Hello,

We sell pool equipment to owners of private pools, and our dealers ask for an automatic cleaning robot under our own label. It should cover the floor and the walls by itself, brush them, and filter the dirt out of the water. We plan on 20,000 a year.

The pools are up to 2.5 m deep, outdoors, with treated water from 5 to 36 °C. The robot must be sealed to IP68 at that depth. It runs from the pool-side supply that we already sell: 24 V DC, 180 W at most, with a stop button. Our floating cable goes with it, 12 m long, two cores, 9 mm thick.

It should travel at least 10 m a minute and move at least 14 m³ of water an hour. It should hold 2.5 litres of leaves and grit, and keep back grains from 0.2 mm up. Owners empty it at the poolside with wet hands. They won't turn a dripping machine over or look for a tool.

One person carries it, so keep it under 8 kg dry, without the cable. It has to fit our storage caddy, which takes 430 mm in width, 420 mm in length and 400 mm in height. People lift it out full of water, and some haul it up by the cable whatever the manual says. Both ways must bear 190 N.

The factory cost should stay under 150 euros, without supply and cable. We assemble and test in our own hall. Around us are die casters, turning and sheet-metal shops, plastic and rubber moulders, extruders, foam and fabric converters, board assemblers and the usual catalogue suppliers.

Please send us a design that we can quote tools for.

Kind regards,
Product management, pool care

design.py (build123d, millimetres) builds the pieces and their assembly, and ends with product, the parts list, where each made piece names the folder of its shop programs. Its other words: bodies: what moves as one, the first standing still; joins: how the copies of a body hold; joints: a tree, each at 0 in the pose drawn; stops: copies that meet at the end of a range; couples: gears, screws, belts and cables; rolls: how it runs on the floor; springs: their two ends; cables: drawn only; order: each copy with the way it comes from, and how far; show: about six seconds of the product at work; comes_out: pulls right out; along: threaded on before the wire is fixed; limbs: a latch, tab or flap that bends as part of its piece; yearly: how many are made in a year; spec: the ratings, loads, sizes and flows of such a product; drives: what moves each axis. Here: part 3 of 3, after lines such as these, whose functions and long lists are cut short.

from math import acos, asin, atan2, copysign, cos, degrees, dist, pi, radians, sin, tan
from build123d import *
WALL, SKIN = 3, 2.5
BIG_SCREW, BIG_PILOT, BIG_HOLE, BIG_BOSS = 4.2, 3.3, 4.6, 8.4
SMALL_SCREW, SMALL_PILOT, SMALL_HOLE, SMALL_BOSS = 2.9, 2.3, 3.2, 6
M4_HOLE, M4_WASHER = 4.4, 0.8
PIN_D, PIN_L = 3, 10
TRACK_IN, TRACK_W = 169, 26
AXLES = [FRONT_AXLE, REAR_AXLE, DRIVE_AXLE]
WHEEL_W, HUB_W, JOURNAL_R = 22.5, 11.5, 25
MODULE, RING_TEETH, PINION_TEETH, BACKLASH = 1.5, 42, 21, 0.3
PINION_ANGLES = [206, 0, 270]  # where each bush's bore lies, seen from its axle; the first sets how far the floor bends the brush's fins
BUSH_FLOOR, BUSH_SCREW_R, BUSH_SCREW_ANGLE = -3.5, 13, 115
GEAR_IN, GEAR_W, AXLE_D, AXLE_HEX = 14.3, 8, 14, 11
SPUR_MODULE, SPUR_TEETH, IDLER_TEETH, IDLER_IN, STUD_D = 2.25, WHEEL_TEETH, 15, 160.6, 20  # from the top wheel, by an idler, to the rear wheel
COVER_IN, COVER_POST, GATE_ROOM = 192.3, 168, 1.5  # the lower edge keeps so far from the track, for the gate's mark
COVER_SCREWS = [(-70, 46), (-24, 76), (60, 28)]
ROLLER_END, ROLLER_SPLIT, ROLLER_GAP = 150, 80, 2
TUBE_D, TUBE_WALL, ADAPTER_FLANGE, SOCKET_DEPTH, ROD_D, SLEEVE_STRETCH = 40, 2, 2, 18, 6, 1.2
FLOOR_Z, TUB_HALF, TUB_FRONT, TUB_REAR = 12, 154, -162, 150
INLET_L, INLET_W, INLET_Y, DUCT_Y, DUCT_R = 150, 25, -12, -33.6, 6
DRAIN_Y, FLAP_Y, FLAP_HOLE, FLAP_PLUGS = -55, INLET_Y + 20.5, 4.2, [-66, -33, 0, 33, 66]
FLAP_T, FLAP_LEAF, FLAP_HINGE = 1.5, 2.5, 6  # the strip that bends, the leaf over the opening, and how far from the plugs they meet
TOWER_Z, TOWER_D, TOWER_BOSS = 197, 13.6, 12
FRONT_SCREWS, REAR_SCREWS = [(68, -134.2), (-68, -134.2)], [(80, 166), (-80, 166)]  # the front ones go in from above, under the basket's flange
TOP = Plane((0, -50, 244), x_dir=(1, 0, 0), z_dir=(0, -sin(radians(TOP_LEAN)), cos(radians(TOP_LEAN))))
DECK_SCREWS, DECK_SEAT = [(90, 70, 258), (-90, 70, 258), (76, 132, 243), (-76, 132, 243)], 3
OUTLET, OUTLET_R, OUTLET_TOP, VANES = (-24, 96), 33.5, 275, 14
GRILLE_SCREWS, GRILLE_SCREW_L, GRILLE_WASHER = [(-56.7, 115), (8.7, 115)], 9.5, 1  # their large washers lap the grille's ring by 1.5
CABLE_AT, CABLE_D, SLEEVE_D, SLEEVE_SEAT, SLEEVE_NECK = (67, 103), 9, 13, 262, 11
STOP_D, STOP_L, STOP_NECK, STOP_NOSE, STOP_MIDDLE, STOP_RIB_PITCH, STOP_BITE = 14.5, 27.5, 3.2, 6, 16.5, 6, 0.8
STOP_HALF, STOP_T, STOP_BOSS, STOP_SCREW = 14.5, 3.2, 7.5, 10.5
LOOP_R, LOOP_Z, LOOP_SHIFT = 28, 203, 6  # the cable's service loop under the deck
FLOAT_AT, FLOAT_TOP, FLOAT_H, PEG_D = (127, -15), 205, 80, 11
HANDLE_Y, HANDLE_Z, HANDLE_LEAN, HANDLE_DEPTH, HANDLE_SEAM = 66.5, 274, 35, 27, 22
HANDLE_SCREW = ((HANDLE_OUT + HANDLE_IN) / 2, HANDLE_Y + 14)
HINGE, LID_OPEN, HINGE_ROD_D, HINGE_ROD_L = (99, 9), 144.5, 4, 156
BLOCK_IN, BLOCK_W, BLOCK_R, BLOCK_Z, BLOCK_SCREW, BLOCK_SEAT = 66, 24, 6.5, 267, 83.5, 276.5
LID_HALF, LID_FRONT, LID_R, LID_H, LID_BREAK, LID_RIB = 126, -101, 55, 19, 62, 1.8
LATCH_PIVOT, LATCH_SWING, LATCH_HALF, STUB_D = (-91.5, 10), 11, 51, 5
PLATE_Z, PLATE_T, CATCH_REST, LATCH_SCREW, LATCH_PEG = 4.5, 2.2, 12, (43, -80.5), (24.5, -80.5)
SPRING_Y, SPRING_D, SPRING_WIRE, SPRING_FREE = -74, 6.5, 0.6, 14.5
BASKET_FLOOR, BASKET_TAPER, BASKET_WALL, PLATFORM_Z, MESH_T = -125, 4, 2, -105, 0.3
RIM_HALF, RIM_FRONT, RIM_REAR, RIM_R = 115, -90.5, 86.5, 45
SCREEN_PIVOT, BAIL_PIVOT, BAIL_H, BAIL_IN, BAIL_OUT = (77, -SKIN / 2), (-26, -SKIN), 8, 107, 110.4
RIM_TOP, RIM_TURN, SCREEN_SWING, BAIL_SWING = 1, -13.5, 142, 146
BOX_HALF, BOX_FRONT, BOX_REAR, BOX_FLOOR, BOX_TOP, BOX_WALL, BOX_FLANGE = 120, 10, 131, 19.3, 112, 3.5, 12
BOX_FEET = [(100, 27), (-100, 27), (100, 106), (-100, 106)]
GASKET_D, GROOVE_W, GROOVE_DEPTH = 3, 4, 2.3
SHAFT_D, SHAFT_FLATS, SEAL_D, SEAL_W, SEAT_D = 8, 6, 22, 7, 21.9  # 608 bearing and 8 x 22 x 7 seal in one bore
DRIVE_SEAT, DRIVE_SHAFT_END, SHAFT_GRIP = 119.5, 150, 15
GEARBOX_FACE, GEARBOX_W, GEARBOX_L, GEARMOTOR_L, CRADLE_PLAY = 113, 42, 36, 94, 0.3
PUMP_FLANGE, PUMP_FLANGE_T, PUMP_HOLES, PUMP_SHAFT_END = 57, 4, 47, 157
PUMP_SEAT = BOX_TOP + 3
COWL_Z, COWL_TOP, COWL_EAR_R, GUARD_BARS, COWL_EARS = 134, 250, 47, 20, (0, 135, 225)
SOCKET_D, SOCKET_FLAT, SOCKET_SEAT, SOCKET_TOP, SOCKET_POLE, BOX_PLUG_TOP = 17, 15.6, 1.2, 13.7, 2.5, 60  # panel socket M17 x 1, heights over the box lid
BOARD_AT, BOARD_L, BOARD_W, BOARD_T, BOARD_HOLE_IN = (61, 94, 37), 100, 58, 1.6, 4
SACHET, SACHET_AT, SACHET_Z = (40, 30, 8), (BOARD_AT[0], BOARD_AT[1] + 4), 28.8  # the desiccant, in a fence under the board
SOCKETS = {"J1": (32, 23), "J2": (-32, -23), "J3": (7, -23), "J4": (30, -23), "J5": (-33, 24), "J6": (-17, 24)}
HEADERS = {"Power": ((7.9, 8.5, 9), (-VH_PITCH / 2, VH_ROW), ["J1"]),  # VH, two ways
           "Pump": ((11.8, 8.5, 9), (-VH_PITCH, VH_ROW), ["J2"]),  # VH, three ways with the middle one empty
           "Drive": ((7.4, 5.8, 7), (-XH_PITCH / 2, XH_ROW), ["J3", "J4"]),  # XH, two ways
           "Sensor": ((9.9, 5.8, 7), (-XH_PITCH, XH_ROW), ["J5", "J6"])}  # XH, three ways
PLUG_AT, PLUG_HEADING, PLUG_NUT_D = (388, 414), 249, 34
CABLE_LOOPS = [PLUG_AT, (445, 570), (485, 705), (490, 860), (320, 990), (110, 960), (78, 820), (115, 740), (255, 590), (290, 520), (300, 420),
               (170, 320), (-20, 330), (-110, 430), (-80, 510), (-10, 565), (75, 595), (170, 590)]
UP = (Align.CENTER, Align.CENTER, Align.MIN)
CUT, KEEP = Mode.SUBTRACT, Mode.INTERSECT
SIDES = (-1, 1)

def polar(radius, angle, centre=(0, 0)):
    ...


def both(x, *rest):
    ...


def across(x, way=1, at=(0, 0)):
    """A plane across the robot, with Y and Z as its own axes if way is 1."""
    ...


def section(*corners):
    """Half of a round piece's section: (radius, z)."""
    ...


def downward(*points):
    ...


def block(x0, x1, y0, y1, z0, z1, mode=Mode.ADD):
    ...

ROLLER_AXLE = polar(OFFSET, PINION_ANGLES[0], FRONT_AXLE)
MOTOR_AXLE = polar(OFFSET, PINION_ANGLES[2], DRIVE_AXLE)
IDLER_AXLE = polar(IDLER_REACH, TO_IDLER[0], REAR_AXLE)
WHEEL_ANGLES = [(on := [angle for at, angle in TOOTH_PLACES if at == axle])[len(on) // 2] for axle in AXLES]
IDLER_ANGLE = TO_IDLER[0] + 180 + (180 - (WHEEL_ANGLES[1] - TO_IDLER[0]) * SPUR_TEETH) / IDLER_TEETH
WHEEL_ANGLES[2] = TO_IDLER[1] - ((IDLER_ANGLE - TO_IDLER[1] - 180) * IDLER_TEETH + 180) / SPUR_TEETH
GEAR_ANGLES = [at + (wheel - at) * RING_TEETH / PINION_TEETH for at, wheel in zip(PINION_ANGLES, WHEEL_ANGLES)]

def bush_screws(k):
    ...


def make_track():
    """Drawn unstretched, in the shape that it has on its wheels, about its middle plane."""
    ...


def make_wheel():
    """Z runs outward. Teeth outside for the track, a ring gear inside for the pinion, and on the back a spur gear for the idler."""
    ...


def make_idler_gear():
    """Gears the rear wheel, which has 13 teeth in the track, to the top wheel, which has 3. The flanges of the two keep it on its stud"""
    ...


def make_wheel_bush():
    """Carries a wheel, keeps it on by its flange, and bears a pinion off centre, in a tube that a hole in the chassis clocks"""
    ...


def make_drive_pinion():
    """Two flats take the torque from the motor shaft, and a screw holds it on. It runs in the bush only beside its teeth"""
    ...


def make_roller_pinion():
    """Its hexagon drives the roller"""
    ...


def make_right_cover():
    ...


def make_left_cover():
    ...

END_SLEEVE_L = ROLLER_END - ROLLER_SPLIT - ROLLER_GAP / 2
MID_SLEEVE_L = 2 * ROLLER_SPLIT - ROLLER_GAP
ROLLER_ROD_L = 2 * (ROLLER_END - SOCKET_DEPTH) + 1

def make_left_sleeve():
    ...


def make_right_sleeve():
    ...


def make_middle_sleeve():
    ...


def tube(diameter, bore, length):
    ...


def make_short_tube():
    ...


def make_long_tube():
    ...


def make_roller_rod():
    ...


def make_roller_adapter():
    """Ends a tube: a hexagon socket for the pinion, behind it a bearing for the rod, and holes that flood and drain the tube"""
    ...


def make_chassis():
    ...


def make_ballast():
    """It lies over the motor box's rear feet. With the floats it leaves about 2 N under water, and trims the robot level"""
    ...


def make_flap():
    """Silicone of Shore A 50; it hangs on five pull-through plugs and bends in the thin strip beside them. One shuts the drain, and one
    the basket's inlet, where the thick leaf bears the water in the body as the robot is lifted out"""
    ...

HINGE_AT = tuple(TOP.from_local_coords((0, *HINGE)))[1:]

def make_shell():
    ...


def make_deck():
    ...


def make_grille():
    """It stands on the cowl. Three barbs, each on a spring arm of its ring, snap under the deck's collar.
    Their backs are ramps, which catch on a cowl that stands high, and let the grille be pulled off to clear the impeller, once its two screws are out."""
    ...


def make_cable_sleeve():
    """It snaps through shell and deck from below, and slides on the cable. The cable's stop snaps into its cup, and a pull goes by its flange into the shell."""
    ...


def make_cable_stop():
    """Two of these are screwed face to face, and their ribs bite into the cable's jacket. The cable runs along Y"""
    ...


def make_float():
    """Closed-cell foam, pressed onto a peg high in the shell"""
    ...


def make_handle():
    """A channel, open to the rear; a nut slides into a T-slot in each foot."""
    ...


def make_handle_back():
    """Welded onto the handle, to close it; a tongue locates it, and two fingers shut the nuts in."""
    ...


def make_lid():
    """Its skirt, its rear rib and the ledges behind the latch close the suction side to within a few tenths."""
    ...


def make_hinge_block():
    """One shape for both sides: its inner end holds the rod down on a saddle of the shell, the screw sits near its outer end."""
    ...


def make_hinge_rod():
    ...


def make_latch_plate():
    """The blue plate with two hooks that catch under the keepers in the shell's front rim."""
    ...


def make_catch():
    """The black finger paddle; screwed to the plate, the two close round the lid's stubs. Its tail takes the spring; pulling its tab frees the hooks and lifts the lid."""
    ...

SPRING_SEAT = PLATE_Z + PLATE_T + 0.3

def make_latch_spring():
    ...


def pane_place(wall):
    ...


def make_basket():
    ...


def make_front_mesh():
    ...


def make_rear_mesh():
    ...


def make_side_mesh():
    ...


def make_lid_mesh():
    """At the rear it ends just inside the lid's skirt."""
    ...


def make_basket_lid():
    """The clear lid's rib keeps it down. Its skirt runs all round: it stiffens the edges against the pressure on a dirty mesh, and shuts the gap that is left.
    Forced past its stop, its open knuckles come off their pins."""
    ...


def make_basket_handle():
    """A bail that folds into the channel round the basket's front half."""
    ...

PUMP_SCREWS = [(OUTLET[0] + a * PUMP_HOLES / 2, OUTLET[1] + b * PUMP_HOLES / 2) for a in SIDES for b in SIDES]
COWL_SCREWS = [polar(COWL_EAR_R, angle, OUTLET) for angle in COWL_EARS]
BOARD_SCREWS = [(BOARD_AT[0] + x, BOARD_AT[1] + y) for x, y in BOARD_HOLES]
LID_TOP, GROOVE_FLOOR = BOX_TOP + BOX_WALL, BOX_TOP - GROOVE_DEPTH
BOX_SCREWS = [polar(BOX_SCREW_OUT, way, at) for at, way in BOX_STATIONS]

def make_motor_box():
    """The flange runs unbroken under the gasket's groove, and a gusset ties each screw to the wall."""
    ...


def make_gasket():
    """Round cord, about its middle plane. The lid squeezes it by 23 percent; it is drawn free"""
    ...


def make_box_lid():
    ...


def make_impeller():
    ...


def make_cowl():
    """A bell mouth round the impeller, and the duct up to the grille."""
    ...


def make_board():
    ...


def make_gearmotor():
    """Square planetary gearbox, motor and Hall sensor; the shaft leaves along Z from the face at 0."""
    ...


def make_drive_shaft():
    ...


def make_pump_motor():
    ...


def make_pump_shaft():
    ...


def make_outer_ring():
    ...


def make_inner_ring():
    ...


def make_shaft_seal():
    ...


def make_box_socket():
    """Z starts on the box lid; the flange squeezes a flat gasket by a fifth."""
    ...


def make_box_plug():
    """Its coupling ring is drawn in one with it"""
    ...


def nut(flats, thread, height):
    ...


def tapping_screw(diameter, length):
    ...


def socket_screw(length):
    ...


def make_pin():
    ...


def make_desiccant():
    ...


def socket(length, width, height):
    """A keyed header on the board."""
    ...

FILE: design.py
def lead_plug(length, width, height):
    with BuildPart() as plug:
        block(0.98 - length / 2, length / 2 - 0.98, 0.98 - width / 2, width / 2 - 0.98, 2, height + 3)
        block(-0.7, 0.7, 0, width / 2, 3.2, height + 3)
    return plug.part


def make_plug():
    with BuildPart() as plug:
        revolve(section((0, -26), (6, -26), (9, -12), (12.5, -12), (12.5, 0), (13.5, 0), (13.5, 3), (12.5, 3), (12.5, 30), (11, 32), (11, 42), (9, 42), (9, 34), (0, 34)), Axis.Z)
        with Locations(*both(4, 0, 34)):
            Cylinder(1.4, 7, align=UP)
        block(-1.2, 1.2, 8, 12, 36, 42, CUT)
    return plug.part


def make_plug_nut():
    with BuildPart() as ring:
        revolve(section((12.5, -12), (PLUG_NUT_D / 2 - 1.2, -12, 1.5), (PLUG_NUT_D / 2 - 1.2, 16), (12.5, 16), (12.5, 3), (13.5, 3), (13.5, 0), (12.5, 0)), Axis.Z)
        with PolarLocations(PLUG_NUT_D / 2 - 1, 12):
            with Locations((0, 0, 3)):
                Box(2, 3, 24)
    return ring.part


# Places

def on_side(side, x, at, angle=0):
    """Z points outward on that side; X is turned by angle from the robot's Y toward its Z."""
    return Plane((side * x, *at), x_dir=(0, *polar(1, angle)), z_dir=(side, 0, 0)).location


def on_roller(x, way=1):
    return Plane((x, *ROLLER_AXLE), x_dir=(0, *polar(1, GEAR_ANGLES[0])), z_dir=(way, 0, 0)).location


IN_TOP = TOP.location
IN_LID = IN_TOP * Pos(0, *HINGE) * Rot(-LID_OPEN, 0, 0) * Pos(0, -HINGE[0], -HINGE[1])
ON_BOARD = Pos(*BOARD_AT) * Pos(0, 0, BOARD_T)
PLUG_PLACE = Plane((*PLUG_AT, PLUG_NUT_D / 2), x_dir=(0, 0, 1), z_dir=(*polar(1, PLUG_HEADING), 0)).location
SEAL_SEATS = [on_side(side, DRIVE_SEAT, MOTOR_AXLE) for side in SIDES] + [Pos(*OUTLET, PUMP_SEAT)]
FLAP_PLACES = [Location((0, DRAIN_Y, FLOOR_Z), (0, 180, 0)), IN_TOP * Pos(0, FLAP_Y, PLATFORM_Z)]
STOP_PLACES = [Plane((*CABLE_AT, SLEEVE_SEAT - WALL), x_dir=(0, -side, 0), z_dir=(side, 0, 0)).location for side in SIDES]
HEADER_PLACES = {kind: [ON_BOARD * Pos(*SOCKETS[name]) for name in names] for kind, (_, _, names) in HEADERS.items()}

if __name__ == "__main__":
    track, wheel, bush, idler, cable_stop = make_track(), make_wheel(), make_wheel_bush(), make_idler_gear(), make_cable_stop()
    drive_pinion, roller_pinion, adapter = make_drive_pinion(), make_roller_pinion(), make_roller_adapter()
    flap, foam, hinge_block, side_mesh = make_flap(), make_float(), make_hinge_block(), make_side_mesh()
    gearmotor, drive_shaft = make_gearmotor(), make_drive_shaft()
    outer_ring, inner_ring, seal = make_outer_ring(), make_inner_ring(), make_shaft_seal()
    big_screw, small_screw, cap_screw = tapping_screw(BIG_SCREW, 13), tapping_screw(SMALL_SCREW, 9.5), socket_screw(12)
    pin, handle_screw, washer, handle_nut = make_pin(), socket_screw(16), tube(9, 4.3, M4_WASHER), nut(7, 4, 5)
    grille_screw, grille_washer = tapping_screw(BIG_SCREW, GRILLE_SCREW_L), tube(12, 4.3, GRILLE_WASHER)
    power_socket, pump_socket, drive_socket, hall_socket = [socket(*size) for size, _, _ in HEADERS.values()]
    power_plug, pump_plug, drive_plug, hall_plug = [lead_plug(*size) for size, _, _ in HEADERS.values()]
    adapter_places = [on_roller(-ROLLER_END), on_roller(END_SLEEVE_L - ROLLER_END, -1), on_roller(-MID_SLEEVE_L / 2), on_roller(ROLLER_END, -1)]
    assembly = Compound(children=[
        Location() * make_chassis(),  # Chassis-1
        Location() * make_shell(),  # Shell-1
        Location() * make_deck(),  # Deck-1
        Location() * make_handle(),  # Handle-1
        Location() * make_handle_back(),  # Handle back-1
        Pos(*OUTLET, COWL_TOP) * make_grille(),  # Outlet grille-1
        Pos(*CABLE_AT, SLEEVE_SEAT) * make_cable_sleeve(),  # Cable sleeve-1
        *[place * cable_stop for place in STOP_PLACES],  # Cable stop
        *[Pos(*at) * foam for at in both(*FLOAT_AT, FLOAT_TOP)],  # Float
        Pos(0, BOX_FEET[-1][1], FLOOR_Z + WALL) * make_ballast(),  # Ballast plate-1
        *[place * flap for place in FLAP_PLACES],  # Flap
        *[across(side * (TRACK_IN + TRACK_W / 2)).location * track for side in SIDES],  # Track
        *[on_side(side, TRACK_IN, at, angle) * wheel for side in SIDES for at, angle in zip(AXLES, WHEEL_ANGLES)],  # Wheel
        *[on_side(side, TRACK_IN, at, angle) * bush for side in SIDES for at, angle in zip(AXLES, PINION_ANGLES)],  # Wheel bush
        *[on_side(side, IDLER_IN, IDLER_AXLE, IDLER_ANGLE) * idler for side in SIDES],  # Idler gear
        *[on_side(side, TRACK_IN, MOTOR_AXLE, GEAR_ANGLES[2]) * drive_pinion for side in SIDES],  # Drive pinion
        *[on_side(side, TRACK_IN, ROLLER_AXLE, GEAR_ANGLES[0]) * roller_pinion for side in SIDES],  # Roller pinion
        Location() * make_left_cover(),  # Left cover-1
        Location() * make_right_cover(),  # Right cover-1
        on_roller(-ROLLER_END) * make_left_sleeve(),  # Left brush-1

        on_roller(-MID_SLEEVE_L / 2) * make_middle_sleeve(),  # Middle brush-1
        on_roller(ROLLER_END - END_SLEEVE_L) * make_right_sleeve(),  # Right brush-1
        on_roller(ADAPTER_FLANGE - ROLLER_END) * make_short_tube(),  # Short tube-1
        on_roller(ADAPTER_FLANGE - MID_SLEEVE_L / 2) * make_long_tube(),  # Long tube-1
        *[place * adapter for place in adapter_places],  # Roller adapter
        on_roller(-ROLLER_SPLIT - 0.8) * tube(18, ROD_D + 0.4, 1.6),  # Thrust washer-1
        on_roller(-ROLLER_ROD_L / 2) * make_roller_rod(),  # Roller rod-1
        IN_LID * make_lid(),  # Lid-1
        IN_LID * make_latch_plate(),  # Latch plate-1
        IN_LID * make_catch(),  # Catch-1
        IN_LID * Pos(0, SPRING_Y, SPRING_SEAT) * make_latch_spring(),  # Latch spring-1
        *[Location((side * BLOCK_IN, HINGE_AT[0], BLOCK_Z), 90 - 90 * side) * hinge_block for side in SIDES],  # Hinge block
        across(-HINGE_ROD_L / 2, 1, HINGE_AT).location * make_hinge_rod(),  # Hinge rod-1
        IN_TOP * make_basket(),  # Basket-1
        IN_TOP * make_basket_lid(),  # Basket lid-1
        IN_TOP * make_basket_handle(),  # Basket handle-1
        IN_TOP * pane_place("front") * make_front_mesh(),  # Front filter mesh-1
        IN_TOP * pane_place("rear") * make_rear_mesh(),  # Rear filter mesh-1
        *[IN_TOP * pane_place(wall) * side_mesh for wall in ("left", "right")],  # Side filter mesh
        IN_TOP * Pos(0, 0, -SKIN - MESH_T) * make_lid_mesh(),  # Top filter mesh-1
        *[IN_TOP * on_side(side, RIM_HALF - PIN_L, at) * pin for at in (BAIL_PIVOT, SCREEN_PIVOT) for side in SIDES],  # Basket pin
        Location() * make_motor_box(),  # Motor box-1
        Location() * make_box_lid(),  # Box lid-1
        Pos(0, 0, BOX_TOP - GROOVE_DEPTH / 2) * make_gasket(),  # Box gasket-1
        *[on_side(side, GEARBOX_FACE, MOTOR_AXLE) * gearmotor for side in SIDES],  # Drive motor
        *[on_side(side, GEARBOX_FACE, MOTOR_AXLE, GEAR_ANGLES[2]) * drive_shaft for side in SIDES],  # Drive shaft
        Pos(*OUTLET, BOX_TOP) * make_pump_motor(),  # Pump motor-1
        Pos(*OUTLET, BOX_TOP) * make_pump_shaft(),  # Pump shaft-1
        *[place * outer_ring for place in SEAL_SEATS],  # Bearing outer ring
        *[place * inner_ring for place in SEAL_SEATS],  # Bearing inner ring
        *[place * Pos(0, 0, SEAL_W) * seal for place in SEAL_SEATS],  # Shaft seal
        Pos(*OUTLET, PUMP_SHAFT_END - SHAFT_GRIP) * make_impeller(),  # Impeller-1
        Pos(*OUTLET, COWL_Z) * make_cowl(),  # Cowl-1
        Pos(*BOARD_AT) * make_board(),  # Control board-1
        *[place * power_socket for place in HEADER_PLACES["Power"]],  # Power socket
        *[place * power_plug for place in HEADER_PLACES["Power"]],  # Power lead plug
        *[place * pump_socket for place in HEADER_PLACES["Pump"]],  # Pump socket
        *[place * pump_plug for place in HEADER_PLACES["Pump"]],  # Pump lead plug
        *[place * drive_socket for place in HEADER_PLACES["Drive"]],  # Drive socket
        *[place * drive_plug for place in HEADER_PLACES["Drive"]],  # Drive lead plug
        *[place * hall_socket for place in HEADER_PLACES["Sensor"]],  # Sensor socket
        *[place * hall_plug for place in HEADER_PLACES["Sensor"]],  # Sensor lead plug
        Pos(*SACHET_AT, SACHET_Z) * make_desiccant(),  # Desiccant-1
        Pos(*CABLE_AT, LID_TOP) * make_box_socket(),  # Box socket-1
        Pos(*CABLE_AT, LID_TOP + (SOCKET_SEAT - 1.5) / 2) * tube(23, SOCKET_D, 1.5),  # Socket gasket-1
        Pos(*CABLE_AT, BOX_TOP - 4) * nut(21, SOCKET_D, 4),  # Socket nut-1
        Pos(*CABLE_AT, LID_TOP) * make_box_plug(),  # Box plug-1
        PLUG_PLACE * make_plug(),  # Cable plug-1
        PLUG_PLACE * make_plug_nut(),  # Plug nut-1
        *[on_side(side, TRACK_IN + BUSH_FLOOR + WALL, at) * big_screw for side in SIDES for k in range(3) for at in bush_screws(k)],  # Bush screw
        *[on_side(side, COVER_POST + SKIN, at) * big_screw for side in SIDES for at in COVER_SCREWS],  # Cover screw
        *[place * big_screw for place in [Pos(*at, TOWER_Z + WALL) for at in FRONT_SCREWS] + downward(*[(*at, TOWER_Z - WALL) for at in REAR_SCREWS])],  # Shell screw
        *[place * big_screw for place in downward(*[(x, y, z - DECK_SEAT) for x, y, z in DECK_SCREWS])],  # Deck screw
        *[Pos(*at, OUTLET_TOP + GRILLE_WASHER) * grille_screw for at in GRILLE_SCREWS],  # Grille screw
        *[Pos(*at, OUTLET_TOP) * grille_washer for at in GRILLE_SCREWS],  # Grille washer
        *[place * big_screw for place in downward(*[(*at, BOX_FLOOR - WALL) for at in BOX_FEET])],  # Foot screw
        *[Pos(*at, LID_TOP) * big_screw for at in BOX_SCREWS],  # Box screw
        *[place * big_screw for place in downward(*[(*at, BOX_TOP - PUMP_FLANGE_T) for at in PUMP_SCREWS])],  # Pump screw
        *[Pos(*at, COWL_Z + WALL) * big_screw for at in COWL_SCREWS],  # Cowl screw
        *[Pos(*at, BOARD_AT[2] + BOARD_T) * small_screw for at in BOARD_SCREWS],  # Board screw
        *[Pos(*at) * small_screw for at in both(BLOCK_SCREW, HINGE_AT[0], BLOCK_SEAT)],  # Hinge screw
        *[IN_LID * place * small_screw for place in downward(*both(*LATCH_SCREW, PLATE_Z))],  # Latch screw
        *[place * Pos(-STOP_SCREW, STOP_MIDDLE, STOP_T) * small_screw for place in STOP_PLACES],  # Stop screw
        *[on_side(side, DRIVE_SHAFT_END + WALL, MOTOR_AXLE) * cap_screw for side in SIDES],  # Pinion screw, thread lock
        Pos(*OUTLET, PUMP_SHAFT_END + WALL) * cap_screw,  # Impeller screw, thread lock-1
        *[place * handle_screw for place in downward(*both(*HANDLE_SCREW, HANDLE_Z - 4 - M4_WASHER))],  # Handle screw
        *[place * washer for place in downward(*both(*HANDLE_SCREW, HANDLE_Z - 4))],  # Handle washer
        *[Location(at, 90) * handle_nut for at in both(*HANDLE_SCREW, HANDLE_Z + WALL)],  # Handle nut
    ])


# The product

def copies(name, *numbers):
    return [f"{name}-{k}" for k in numbers or (1,)]


def run(name, count):
    return copies(name, *range(1, count + 1))


def put(names, way=None, travel=30, **more):
    step = {"put": [names] if isinstance(names, str) else names, **more}
    return {**step, "from": list(way), "travel": travel} if way else step


def group(name, *steps):
    return {"group": name, "steps": list(steps)}


def made(folder, material, finish, **more):
    return {"folder": folder, "material": material, "finish": finish, **more}


def point(place, *at):
    return [round(v, 3) for v in (place * Pos(*at)).position]


def heading(place, *way):
    return [round(v, 4) for v in (place * Pos(*way)).position - place.position]


def hinge(name, on, at, axis=(1, 0, 0), **more):
    return {"name": name, "type": "hinge", "on": on, "moves": name, "at": list(at), "axis": list(axis), **more}


def lead(diameter, finish, *stations):
    return {"d": diameter, "finish": finish, "through": [["frame", list(at), list(way)] for at, way in stations]}


def coiled(points):
    """Stations of a cable that lies on the floor; the first and last point only aim it."""
    return [((*at, CABLE_D / 2 + 0.5), (b[0] - a[0], b[1] - a[1], 0)) for a, at, b in zip(points, points[1:], points[2:])]


def service_loop():
    """One full turn, which moves aside by more than the cable's thickness."""
    x, y = CABLE_AT
    return [((x + LOOP_R - LOOP_R * cos(k * pi / 2), y + LOOP_SHIFT * (1 - k / 2), LOOP_Z - LOOP_R * sin(k * pi / 2)), (round(sin(k * pi / 2)), 0, -round(cos(k * pi / 2)))) for k in range(5)]


def plug_top(kind, k=1, pole=0):
    """Where a core leaves a lead's plug: over the first pin if pole is negative, over the last if it is positive."""
    size, (first_pin, _), _ = HEADERS[kind]
    return point(HEADER_PLACES[kind][k - 1], pole and copysign(first_pin, pole), 0, size[2] + 3)


def fine_thread(male, start, end):
    return {"male": male, "d": SOCKET_D, "pitch": 1, "from": [0, 0, start], "to": [0, 0, end]}


def shaft_thread(end):
    return [{"male": False, "d": 4, "pitch": 0.7, "from": [0, 0, end], "to": [0, 0, end - 11]}]


X, Y, Z = Vector(1, 0, 0), Vector(0, 1, 0), Vector(0, 0, 1)
NORMAL, LID_UP = TOP.z_dir, Vector(heading(IN_LID, 0, 0, 1))
HANDS = [(1, "left", -X), (2, "right", X)]
BLACK, BLUE, WHITE, STEEL = "#17181b plastic", "#14285a plastic", "#ecebe6 plastic", "stainless steel"
A4 = {"material": "stainless steel 316", "finish": STEEL}
GEARMOTOR, PUMP_MOTOR = ("DC gear motor 24 V 20 W, 93 rpm, suppressed, with Hall sensor and thermal protector",
                         "DC pump motor 24 V 80 W, 2800 rpm, suppressed, with thermal protector")
CORES = [(-2, "#c0281e plastic"), (2, BLACK)]
BOARD_SOCKETS, LEAD_PLUGS = [[name for kind, places in HEADER_PLACES.items() for name in run(f"{kind} {half}", len(places))] for half in ("socket", "lead plug")]
BASKET_LIFT = 160
ROLLER_GROUPS = [(1, "Short tube-1", 1, 2), (2, "Long tube-1", 3, 4)]

product = {
    "name": "Pool cleaning robot, tracked, for use under water",
    "yearly": 20000,
    "pieces": {
        "Chassis": made("chassis", "ASA", BLACK),
        "Shell": made("shell", "ASA", BLUE),
        "Deck": made("deck", "ASA", BLACK),
        "Handle": made("handle", "ASA", WHITE),
        "Handle back": made("handle_back", "ASA", WHITE),
        "Outlet grille": made("grille", "PP", "#2a2b30 plastic"),
        "Cable sleeve": made("cable_sleeve", "TPU", WHITE),
        "Cable stop": made("cable_stop", "PP-GF30", BLACK),
        "Float": made("float", "foam", "white foam"),
        "Ballast plate": made("ballast", "stainless steel 316", STEEL),
        "Flap": made("flap", "silicone", "white rubber"),
        "Track": made("track", "TPU", "#ecebe6 rubber"),  # a polyether grade of Shore A 95, which bears pool water
        "Wheel": made("wheel", "acetal (POM)", BLACK),
        "Wheel bush": made("wheel_bush", "HDPE", WHITE),
        "Idler gear": made("idler_gear", "acetal (POM)", WHITE),
        "Drive pinion": made("drive_pinion", "acetal (POM)", WHITE),
        "Roller pinion": made("roller_pinion", "acetal (POM)", WHITE),
        "Left cover": made("left_cover", "ASA", BLUE),
        "Right cover": made("right_cover", "ASA", BLUE),
        "Left brush": made("left_sleeve", "TPE", WHITE),
        "Middle brush": made("middle_sleeve", "TPE", WHITE),
        "Right brush": made("right_sleeve", "TPE", WHITE),
        "Short tube": made("short_tube", "PVC", "grey plastic"),
        "Long tube": made("long_tube", "PVC", "grey plastic"),
        "Roller adapter": made("roller_adapter", "ABS", WHITE),
        "Roller rod": made("roller_rod", "stainless steel 316", STEEL),
        "Lid": made("lid", "PC", "clear"),
        "Latch plate": made("latch_plate", "ASA", "#24407e plastic"),
        "Catch": made("catch", "acetal (POM)", BLACK),
        "Latch spring": made("latch_spring", "stainless steel 304", STEEL),
        "Hinge block": made("hinge_block", "acetal (POM)", "#2b3138 plastic"),
        "Hinge rod": made("hinge_rod", "stainless steel 316", STEEL),
        "Basket": made("basket", "PP", "#26262a plastic"),
        "Basket lid": made("basket_lid", "PP", "#3a393e plastic"),
        "Basket handle": made("basket_handle", "PP-GF30", "#26262a plastic"),
        **{f"{where} filter mesh": made(f"{folder}_mesh", "fabric", "#ccd2da fabric")  # woven polyester with openings of 150 micrometres
           for where, folder in (("Front", "front"), ("Rear", "rear"), ("Side", "side"), ("Top", "lid"))},
        "Motor box": made("motor_box", "PP-GF30", BLACK),
        "Box lid": made("box_lid", "PP-GF30", BLACK),
        "Box gasket": made("gasket", "rubber NBR", "black rubber"),
        "Impeller": made("impeller", "PP-GF30", BLACK),
        "Cowl": made("cowl", "ABS", BLACK),
        "Control board": made("board", "FR4", "green"),
        "Drive motor": {"bought": GEARMOTOR, "material": "steel", "finish": "zinc steel", "grams": 520},
        "Drive shaft": {"bought": GEARMOTOR, **A4, "grams": 18, "threads": shaft_thread(DRIVE_SHAFT_END - GEARBOX_FACE)},
        "Pump motor": {"bought": PUMP_MOTOR, "material": "steel", "finish": "zinc steel", "grams": 800},
        "Pump shaft": {"bought": PUMP_MOTOR, **A4, "grams": 45, "threads": shaft_thread(PUMP_SHAFT_END - BOX_TOP)},
        "Bearing outer ring": {"bought": "BEARING 608"},
        "Bearing inner ring": {"bought": "BEARING 608"},
        "Shaft seal": {"bought": "twin-lip shaft seal 8 x 22 x 7, NBR, stainless spring", "material": "rubber NBR", "finish": "black rubber", "grams": 4},
        "Box socket": {"bought": "IP68 two-pin panel socket M17 x 1, 10 A", "material": "PA6", "finish": BLACK, "grams": 8,
                       "threads": [fine_thread(True, -9, 0), fine_thread(True, SOCKET_SEAT + 2.5, SOCKET_TOP)]},
        "Socket gasket": {"bought": "flat gasket 17 x 23 x 1.5", "material": "silicone", "finish": "white rubber", "grams": 0.3},
        "Socket nut": {"bought": "lock nut M17 x 1", "material": "PA6", "finish": BLACK, "grams": 1, "threads": [fine_thread(False, 0, 4)]},
        "Box plug": {"bought": "IP68 two-pin cable plug with coupling ring M17 x 1 and gland for 6 to 10 mm, 10 A", "material": "PA6", "finish": BLACK, "grams": 18,
                     "threads": [fine_thread(False, 4.7, SOCKET_TOP)]},
        "Cable plug": {"bought": "waterproof two-pin cable plug 30 V 10 A", "material": "PA6", "finish": "#0a6fe0 plastic", "grams": 25},
        "Plug nut": {"bought": "waterproof two-pin cable plug 30 V 10 A", "material": "PA6", "finish": BLACK, "grams": 10},
        "Power socket": {"bought": "JST VH header B2P-VH, 10 A", "material": "PA6", "finish": WHITE, "grams": 1},
        "Power lead plug": {"bought": "JST VH housing VHR-2N, 10 A", "material": "PA6", "finish": WHITE, "grams": 1},
        "Pump socket": {"bought": "JST VH header B2P3-VH, 10 A", "material": "PA6", "finish": WHITE, "grams": 1},
        "Pump lead plug": {"bought": "JST VH housing VHR-3N, 10 A", "material": "PA6", "finish": WHITE, "grams": 1},
        "Drive socket": {"bought": "JST XH header B2B-XH-A, 3 A", "material": "PA6", "finish": WHITE, "grams": 0.4},
        "Drive lead plug": {"bought": "JST XH housing XHP-2, 3 A", "material": "PA6", "finish": WHITE, "grams": 0.4},
        "Sensor socket": {"bought": "JST XH header B3B-XH-A", "material": "PA6", "finish": WHITE, "grams": 0.5},
        "Sensor lead plug": {"bought": "JST XH housing XHP-3", "material": "PA6", "finish": WHITE, "grams": 0.5},
        "Desiccant": {"bought": "silica gel sachet 5 g", "material": "card", "finish": "#c9a97a paper", "grams": 6},
        "Thrust washer": {"bought": "large washer ISO 7093, 6.4 x 18 x 1.6", **A4},
        "Basket pin": {"bought": "grooved pin ISO 8745, 3 x 10", **A4},  # the ridges on its outer half stand to 3.25, and aren't drawn
        **{f"{name} screw": {"bought": "TAPPING 4.2x13", **A4} for name in ("Bush", "Cover", "Shell", "Deck", "Foot", "Box", "Pump", "Cowl")},
        **{f"{name} screw": {"bought": "TAPPING 2.9x9.5", **A4} for name in ("Board", "Hinge", "Latch", "Stop")},
        **{f"{name} screw, thread lock": {"bought": "ISO4762 M4x12", **A4} for name in ("Pinion", "Impeller")},
        "Handle screw": {"bought": "ISO4762 M4x16", **A4},
        "Handle washer": {"bought": "ISO7089 M4", **A4},
        "Handle nut": {"bought": "ISO10511 M4", **A4},
        "Grille screw": {"bought": "TAPPING 4.2x9.5", **A4},
        "Grille washer": {"bought": "large washer ISO 7093, 4.3 x 12 x 1", **A4},
    },
    "bodies": {
        "frame": ["Chassis-1"],
        **{f"{hand} drive": [f"Drive pinion-{k}", f"Drive shaft-{k}", f"Pinion screw, thread lock-{k}", f"Bearing inner ring-{k}"] for k, hand, _ in HANDS},
        **{f"{hand} {where} wheel": [f"Wheel-{3 * k + n}"] for k, hand, _ in HANDS for n, where in ((-2, "front"), (-1, "rear"), (0, "top"))},
        **{f"{hand} idler": [f"Idler gear-{k}"] for k, hand, _ in HANDS},
        "left roller": ["Roller pinion-1", "Short tube-1", "Left brush-1", *copies("Roller adapter", 1, 2)],
        "right roller": ["Roller pinion-2", "Long tube-1", "Middle brush-1", "Right brush-1", "Roller rod-1", "Thrust washer-1", *copies("Roller adapter", 3, 4)],  # rod and washer float between the rollers
        "impeller": ["Impeller-1", "Pump shaft-1", "Impeller screw, thread lock-1", "Bearing inner ring-3"],
        "lid": ["Lid-1", "Latch spring-1"],
        "latch": ["Latch plate-1", "Catch-1", *run("Latch screw", 2)],
        "basket": ["Basket-1", "Flap-2", "Front filter mesh-1", "Rear filter mesh-1", *run("Side filter mesh", 2), *run("Basket pin", 4)],
        "basket lid": ["Basket lid-1", "Top filter mesh-1"],
        "basket handle": ["Basket handle-1"],
    },
    "joins": [
        ["Handle back-1", "Handle-1", "weld"],  # ultrasonic, all along the seam; the ridge that melts isn't drawn
        ["Outlet grille-1", "Deck-1", "snap"], ["Cable sleeve-1", "Deck-1", "snap"], *[[name, "Cable sleeve-1", "snap"] for name in run("Cable stop", 2)],
        ["Flap-1", "Chassis-1", "snap"], ["Flap-2", "Basket-1", "snap"],
        *[[name, "Shell-1", "press"] for name in run("Float", 2)],
        *[[f"Roller adapter-{k}", tube_name, "glue"] for _, tube_name, *ends in ROLLER_GROUPS for k in ends],
        ["Left brush-1", "Short tube-1", "press"], ["Middle brush-1", "Long tube-1", "press"], ["Right brush-1", "Long tube-1", "press"],
        *[[name, "Basket-1", "overmould"] for name in ("Front filter mesh-1", "Rear filter mesh-1", *run("Side filter mesh", 2))],
        ["Top filter mesh-1", "Basket lid-1", "overmould"],
        *[[name, "Basket-1", "press"] for name in run("Basket pin", 4)],
        *[[f"{name}-{k}", "Box lid-1" if k == 3 else "Motor box-1", "press"] for name in ("Bearing outer ring", "Shaft seal") for k in (1, 2, 3)],
        *[[f"Bearing inner ring-{k}", shaft, "press"] for k, shaft in ((1, "Drive shaft-1"), (2, "Drive shaft-2"), (3, "Pump shaft-1"))],  # a push fit, by hand
        *[[name, "Control board-1", "solder"] for name in BOARD_SOCKETS],
        *[[plug, header, "press"] for plug, header in zip(LEAD_PLUGS, BOARD_SOCKETS)],  # the plugs latch
    ],
    "joints": [
        *[hinge(f"{hand} drive", "frame", (way.X * TRACK_IN, *MOTOR_AXLE)) for _, hand, way in HANDS],
        *[hinge(f"{hand} {where} wheel", "frame", (way.X * (TRACK_IN + HUB_W / 2), *axle)) for _, hand, way in HANDS for where, axle in zip(("front", "rear", "top"), AXLES)],
        *[hinge(f"{hand} idler", "frame", (way.X * (IDLER_IN + GEAR_W / 2), *IDLER_AXLE)) for _, hand, way in HANDS],
        *[hinge(f"{hand} roller", "frame", (way.X * TRACK_IN, *ROLLER_AXLE)) for _, hand, way in HANDS],
        hinge("impeller", "frame", (*OUTLET, PUMP_SEAT), Z),
        hinge("lid", "frame", (0, *HINGE_AT), range=[0, LID_OPEN], after={"latch": LATCH_SWING}, holds_by="hand"),
        hinge("latch", "lid", point(IN_LID, 0, *LATCH_PIVOT), range=[0, LATCH_SWING]),
        {"name": "basket", "type": "slide", "on": "frame", "moves": "basket", "at": list(TOP.origin), "axis": list(NORMAL), "range": [0, BASKET_LIFT], "comes_out": True},
        hinge("basket lid", "basket", point(IN_TOP, 0, *SCREEN_PIVOT), range=[-SCREEN_SWING, 0], after={"basket": BASKET_LIFT}, holds_by="hand"),
        hinge("basket handle", "basket", point(IN_TOP, 0, *BAIL_PIVOT), range=[-BAIL_SWING, 0], holds_by="hand"),
    ],
    "stops": [
        {"joint": "lid", "at": 0, "between": ["Lid-1", "Handle-1"]}, {"joint": "lid", "at": LID_OPEN, "between": ["Lid-1", "Shell-1"]},
        {"joint": "latch", "at": 0, "between": ["Catch-1", "Lid-1"]}, {"joint": "latch", "at": LATCH_SWING, "between": ["Catch-1", "Lid-1"]},
        {"joint": "basket", "at": 0, "between": ["Basket-1", "Shell-1"]},
    ],
    # The power runs from the drive pinion to the top wheel, by the idler to the rear wheel, by the track to the front wheel, and from that to the roller;
    # all three wheels have the same teeth, so the track and the idler agree. Couples and drives count from the rear wheel, which rolls
    "couples": [couple for k, hand, _ in HANDS for couple in (
        {"follows": f"{hand} front wheel", "drive": f"{hand} rear wheel", "ratio": 1, "between": [f"Wheel-{3 * k - 2}", f"Wheel-{3 * k - 1}"], "belt": f"Track-{k}"},
        {"follows": f"{hand} top wheel", "drive": f"{hand} rear wheel", "ratio": 1, "between": [f"Wheel-{3 * k}", f"Wheel-{3 * k - 1}"], "belt": f"Track-{k}"},
        {"follows": f"{hand} idler", "drive": f"{hand} rear wheel", "ratio": -SPUR_TEETH / IDLER_TEETH, "between": [f"Idler gear-{k}", f"Wheel-{3 * k - 1}"]},
        {"follows": f"{hand} top wheel", "drive": f"{hand} idler", "ratio": -IDLER_TEETH / SPUR_TEETH, "between": [f"Wheel-{3 * k}", f"Idler gear-{k}"]},
        {"follows": f"{hand} drive", "drive": f"{hand} top wheel", "ratio": RING_TEETH / PINION_TEETH, "between": [f"Drive pinion-{k}", f"Wheel-{3 * k}"]},
        {"follows": f"{hand} roller", "drive": f"{hand} front wheel", "ratio": RING_TEETH / PINION_TEETH, "between": [f"Roller pinion-{k}", f"Wheel-{3 * k - 2}"]})],
    "rolls": {"along": [0, -1, 0], "wheels": [[f"{hand} {where} wheel", f"Wheel-{3 * k + n}"] for k, hand, _ in HANDS for n, where in ((-2, "front"), (-1, "rear"))]},
    # The drain flap's range ends at the floor; with the robot lifted it opens as far as the other
    "limbs": [{"name": name, "of": of, "box": [[-INLET_L, -40, -0.5], [INLET_L, -FLAP_HINGE, FLAP_LEAF + 0.5]], "at": point(place, 0, -FLAP_HINGE, FLAP_T / 2),
               "axis": heading(place, -1, 0, 0), "range": [0, swing]}
              for (name, of, swing), place in zip((("drain flap", "Flap-1", 18), ("inlet flap", "Flap-2", 70)), FLAP_PLACES)],
    "springs": [{"copy": "Latch spring-1", "from": ["lid", point(IN_LID, 0, SPRING_Y, LID_H - SKIN)], "to": ["latch", point(IN_LID, 0, SPRING_Y, SPRING_SEAT)]}],
    "drives": [
        *[{"joint": f"{hand} rear wheel", "by": [f"Drive motor-{k}", f"Drive shaft-{k}"], "rated": 2, "peak": 5, "speed": 279} for k, hand, _ in HANDS],
        {"joint": "impeller", "by": ["Pump motor-1", "Pump shaft-1"], "rated": 0.22, "peak": 0.6, "speed": 16800},
    ],
    # 24 V, 7.5 A: from the pool-side supply, whose stop button cuts it, by the floating cable and the box socket to J1; fused at 8 A on the board.
    # 5 V, 50 mA: U1, for the Hall sensors, the gate driver and the comparators U9. 3.3 V, 20 mA: U2, for the controller U3 and the motion sensor U4.
    # Pump motor, 3.3 A: Q1, by J2. U9 chops it at 9 A in the motor, which is its peak torque, and at a mean of 3.45 A from the rail.
    # Left and right drive motor, 0.8 A and limited to 2 A: bridges U5 and U6, by J3 and J4, which bear 3 A. With all three at their limits the rail gives 7.5 A.
    # Left and right Hall sensor: inputs of U3, by J5 and J6. Heat in the box: thermistor R24, by which U3 stops the motors at 85 degrees on the board.
    "cables": [
        lead(CABLE_D, WHITE, (point(PLUG_PLACE, 0, 0, -26), heading(PLUG_PLACE, 0, 0, -1)), *coiled(CABLE_LOOPS), ((170, 520, 90), (0.3, -0.7, 0.7)),
             ((180, 345, 255), (-0.4, -0.7, 0.5)), ((100, 262, 308), (-0.4, -1, 0.05)), ((72, 160, 312), (-0.1, -1, -0.05)),
             ((*CABLE_AT, SLEEVE_SEAT + SLEEVE_NECK + 7), -Z), ((*CABLE_AT, SLEEVE_SEAT - WALL - STOP_L), -Z), *service_loop(), ((*CABLE_AT, LID_TOP + BOX_PLUG_TOP), -Z)),
        # The leads to the box lid lie in loops, so that they are plugged in with the lid lifted clear.
        *[lead(2, colour, ((CABLE_AT[0] + pole / 2 * SOCKET_POLE, CABLE_AT[1], LID_TOP - 13), -Z), ((54, 110, 86 - pole), (-0.2, 1, 0)), ((80, 122, 85 - pole), X), ((108, 104, 84 - pole), -Y),
               ((92, 88, 82 - pole), -X), ((78, 102, 78 - pole), Y), (plug_top("Power", 1, pole), -Z)) for pole, colour in CORES],
        *[lead(2, colour, (plug_top("Pump", 1, pole), Z), ((50, 78, 68 - pole), X), ((84, 89, 66 - pole), Y), ((55, 100, 62 - pole), -X),
               ((OUTLET[0] + 26, OUTLET[1], 60 - pole), -X)) for pole, colour in CORES],
        *[lead(1.8, colour, (plug_top("Drive", k, pole), Z), ((x, 68, 82 + 8 * k + pole), -X), ((12 - 6 * k, 56, 82 + 6 * k + pole), (-0.3, -1, 0)),
               ((way.X * (GEARBOX_FACE - GEARMOTOR_L), MOTOR_AXLE[0] + pole, MOTOR_AXLE[1] + 8), way))
          for (k, _, way), x in zip(HANDS, (40, 60)) for pole, colour in CORES],
        *[lead(2.5, "black rubber", (plug_top("Sensor", k), Z), ((14 + 4 * k, 92, 74 + 4 * k), -Y), ((3 * k - 1, 56, 66), (-0.3, -1, 0)),
               ((way.X * (GEARBOX_FACE - GEARMOTOR_L), MOTOR_AXLE[0], MOTOR_AXLE[1] - 8), way)) for k, _, way in HANDS],
    ],
    "order": [
        group("board", put("Control board-1"), put(BOARD_SOCKETS, Z)),
        # Each shaft goes into its bearing while the seat is still open, and a tube through the seat backs the inner ring.
        # The greased seal follows, over a thin fitting sleeve that keeps its lips off the shaft's flats.
        group("pump", put("Box lid-1"), put(["Bearing outer ring-3", "Bearing inner ring-3"], Z), put(["Pump motor-1", "Pump shaft-1"], -Z, 70),
              put(run("Pump screw", 4), -Z), put("Shaft seal-3", Z, 40), put("Socket gasket-1", Z), put("Box socket-1", Z), put("Socket nut-1", -Z)),
        group("motor unit", put("Motor box-1"),
              *[put([f"Bearing outer ring-{k}", f"Bearing inner ring-{k}"], way) for k, _, way in HANDS],
              put("Desiccant-1", Z, 100), put("@board", Z, 90), put(run("Board screw", 4), Z, 90),
              *[put([f"Drive motor-{k}", f"Drive shaft-{k}"], path=[list(way * -35), [0, 0, 70]]) for k, _, way in HANDS],
              *[put(f"Shaft seal-{k}", way) for k, _, way in HANDS],
              put(LEAD_PLUGS, Z, 80), put("Box gasket-1", Z), put("@pump", Z, 95), put(run("Box screw", len(BOX_SCREWS)), Z),
              put("Impeller-1", Z), put("Impeller screw, thread lock-1", Z), put("Cowl-1", Z, 40), put(run("Cowl screw", 3), Z)),
        # The cable is threaded through the sleeve before it gets its stop and the box plug. The top slides along it, so that the plug is
        # fitted and tightened in the open, and the top is laid aside for service with the plug in. A pull on the cable seats the stop.
        group("cable stop", put("Cable stop-1"), put("Cable stop-2", X), put("Stop screw-1", -X), put("Stop screw-2", X)),
        group("handle", put("Handle-1"), put(run("Handle nut", 2), Y), put("Handle back-1", Y)),
        group("top", put("Shell-1"), put("Deck-1", Z, 40), put(run("Deck screw", 4), -Z), put("@handle", Z), put(run("Handle washer", 2), -Z), put(run("Handle screw", 2), -Z),
              put(run("Float", 2), -Z, 100), put("Cable sleeve-1", -Z), put("@cable stop", -Z)),
        group("short roller", put("Short tube-1"), put("Roller adapter-1", -X), put("Roller adapter-2", X), put("Left brush-1", -X, 75)),
        group("roller", put("Long tube-1"), put("Roller adapter-3", -X), put("Roller adapter-4", X), put("Middle brush-1", -X, 165), put("Right brush-1", X, 75),
              put("Roller rod-1", -X, 270), put("Thrust washer-1", -X, 60), put("@short roller", -X, 75)),
        group("lid", put("Lid-1"), put("Catch-1", path=[heading(IN_LID, 0, 0, 3.5), heading(IN_LID, 0, -40, 0)]), put("Latch spring-1", Vector(heading(IN_LID, 0, 1, 0)), 15),
              put("Latch plate-1", -LID_UP), put(run("Latch screw", 2), -LID_UP), put("Hinge rod-1", X, 210)),
        group("basket lid", put("Top filter mesh-1"), put("Basket lid-1", NORMAL)),
        # The meshes lie in the mould, and the basket is moulded over them
        group("basket", put("Basket-1"), put(["Front filter mesh-1", "Rear filter mesh-1", *run("Side filter mesh", 2)], NORMAL, 125), put("Flap-2", NORMAL, 125),
              put("@basket lid", NORMAL), put("Basket handle-1", NORMAL), *[put(copies("Basket pin", k, k + 2), way, 15) for k, _, way in HANDS]),
        put("Chassis-1"), put("Flap-1", -Z), put("Ballast plate-1", Z, 190), put("@motor unit", Z, 200), put(run("Foot screw", 4), -Z),
        put("Box plug-1", Z, 90), put("@top", Z, 160), put(copies("Shell screw", 1, 2), Z, 45), put(copies("Shell screw", 3, 4), -Z, 130), put("@roller", -Z, 90),
        *[step for k, hand, way in HANDS for step in (
            put(f"Idler gear-{k}", way), put(copies("Wheel", 3 * k - 2, 3 * k - 1, 3 * k), way), put(copies("Wheel bush", 3 * k - 2, 3 * k - 1, 3 * k), way, 45),
            put(copies("Bush screw", *range(6 * k - 5, 6 * k + 1)), way, 40), put([f"Drive pinion-{k}", f"Roller pinion-{k}"], way, 65), put(f"Pinion screw, thread lock-{k}", way, 60),
            put(f"Track-{k}", way), put(f"{hand.title()} cover-1", way), put(copies("Cover screw", 3 * k - 2, 3 * k - 1, 3 * k), way, 45))],
        put("Outlet grille-1", Z, 25), put(run("Grille washer", 2), Z), put(run("Grille screw", 2), Z), put("@lid", path=[[0, -8, 12], [0, -40, 80]]), put(run("Hinge block", 2), Z, 20), put(run("Hinge screw", 2), Z, 20),
        put("@basket", NORMAL, BASKET_LIFT), put(["Cable plug-1", "Plug nut-1"], Z),
    ],
    "show": [
        {"move": {"basket handle": -90}, "seconds": 0.3}, {"move": {"basket": BASKET_LIFT * 0.6}, "seconds": 0.5}, {"move": {"basket": 0}, "seconds": 0.5},
        {"move": {"basket handle": 0, "latch": LATCH_SWING}, "seconds": 0.3}, {"move": {"lid": LID_OPEN}, "seconds": 0.9}, {"move": {"latch": 0}, "seconds": 0.2},
        {"move": {"impeller": 720, "inlet flap": 60}, "seconds": 0.4},
        {"move": {"impeller": 4320, "roll": 400}, "seconds": 2, "steady": True}, {"move": {"impeller": 6120, "roll": 200}, "seconds": 1, "steady": True},
    ],
    "spec": {
        "grams": 6700,
        "flows": [{"of": "water", "in": [0, DUCT_Y, FLOOR_Z + 3], "out": [OUTLET[0] + 12, OUTLET[1], COWL_TOP], "open": {"inlet flap": 60}, "bore": 50}],
        "loads": [{"on": "Handle-1", "newtons": 190, "way": [0, 0.4, 0.9]},  # lifted out full of water
                  {"on": "Cable stop-1", "newtons": 190, "way": [0, 0, 1]},  # hauled up by its cable
                  {"on": "Basket handle-1", "newtons": 30, "way": list(-TOP.y_dir)}],  # a basket of wet leaves and grit
        "volts": 24, "watts": 180, "ip": 68, "depth_m": 2.5, "use": "swimming pool, under water, outdoor", "celsius": [5, 36],
        "ambient": 60,  # the air in the motor box, in the warmest water
    },
}
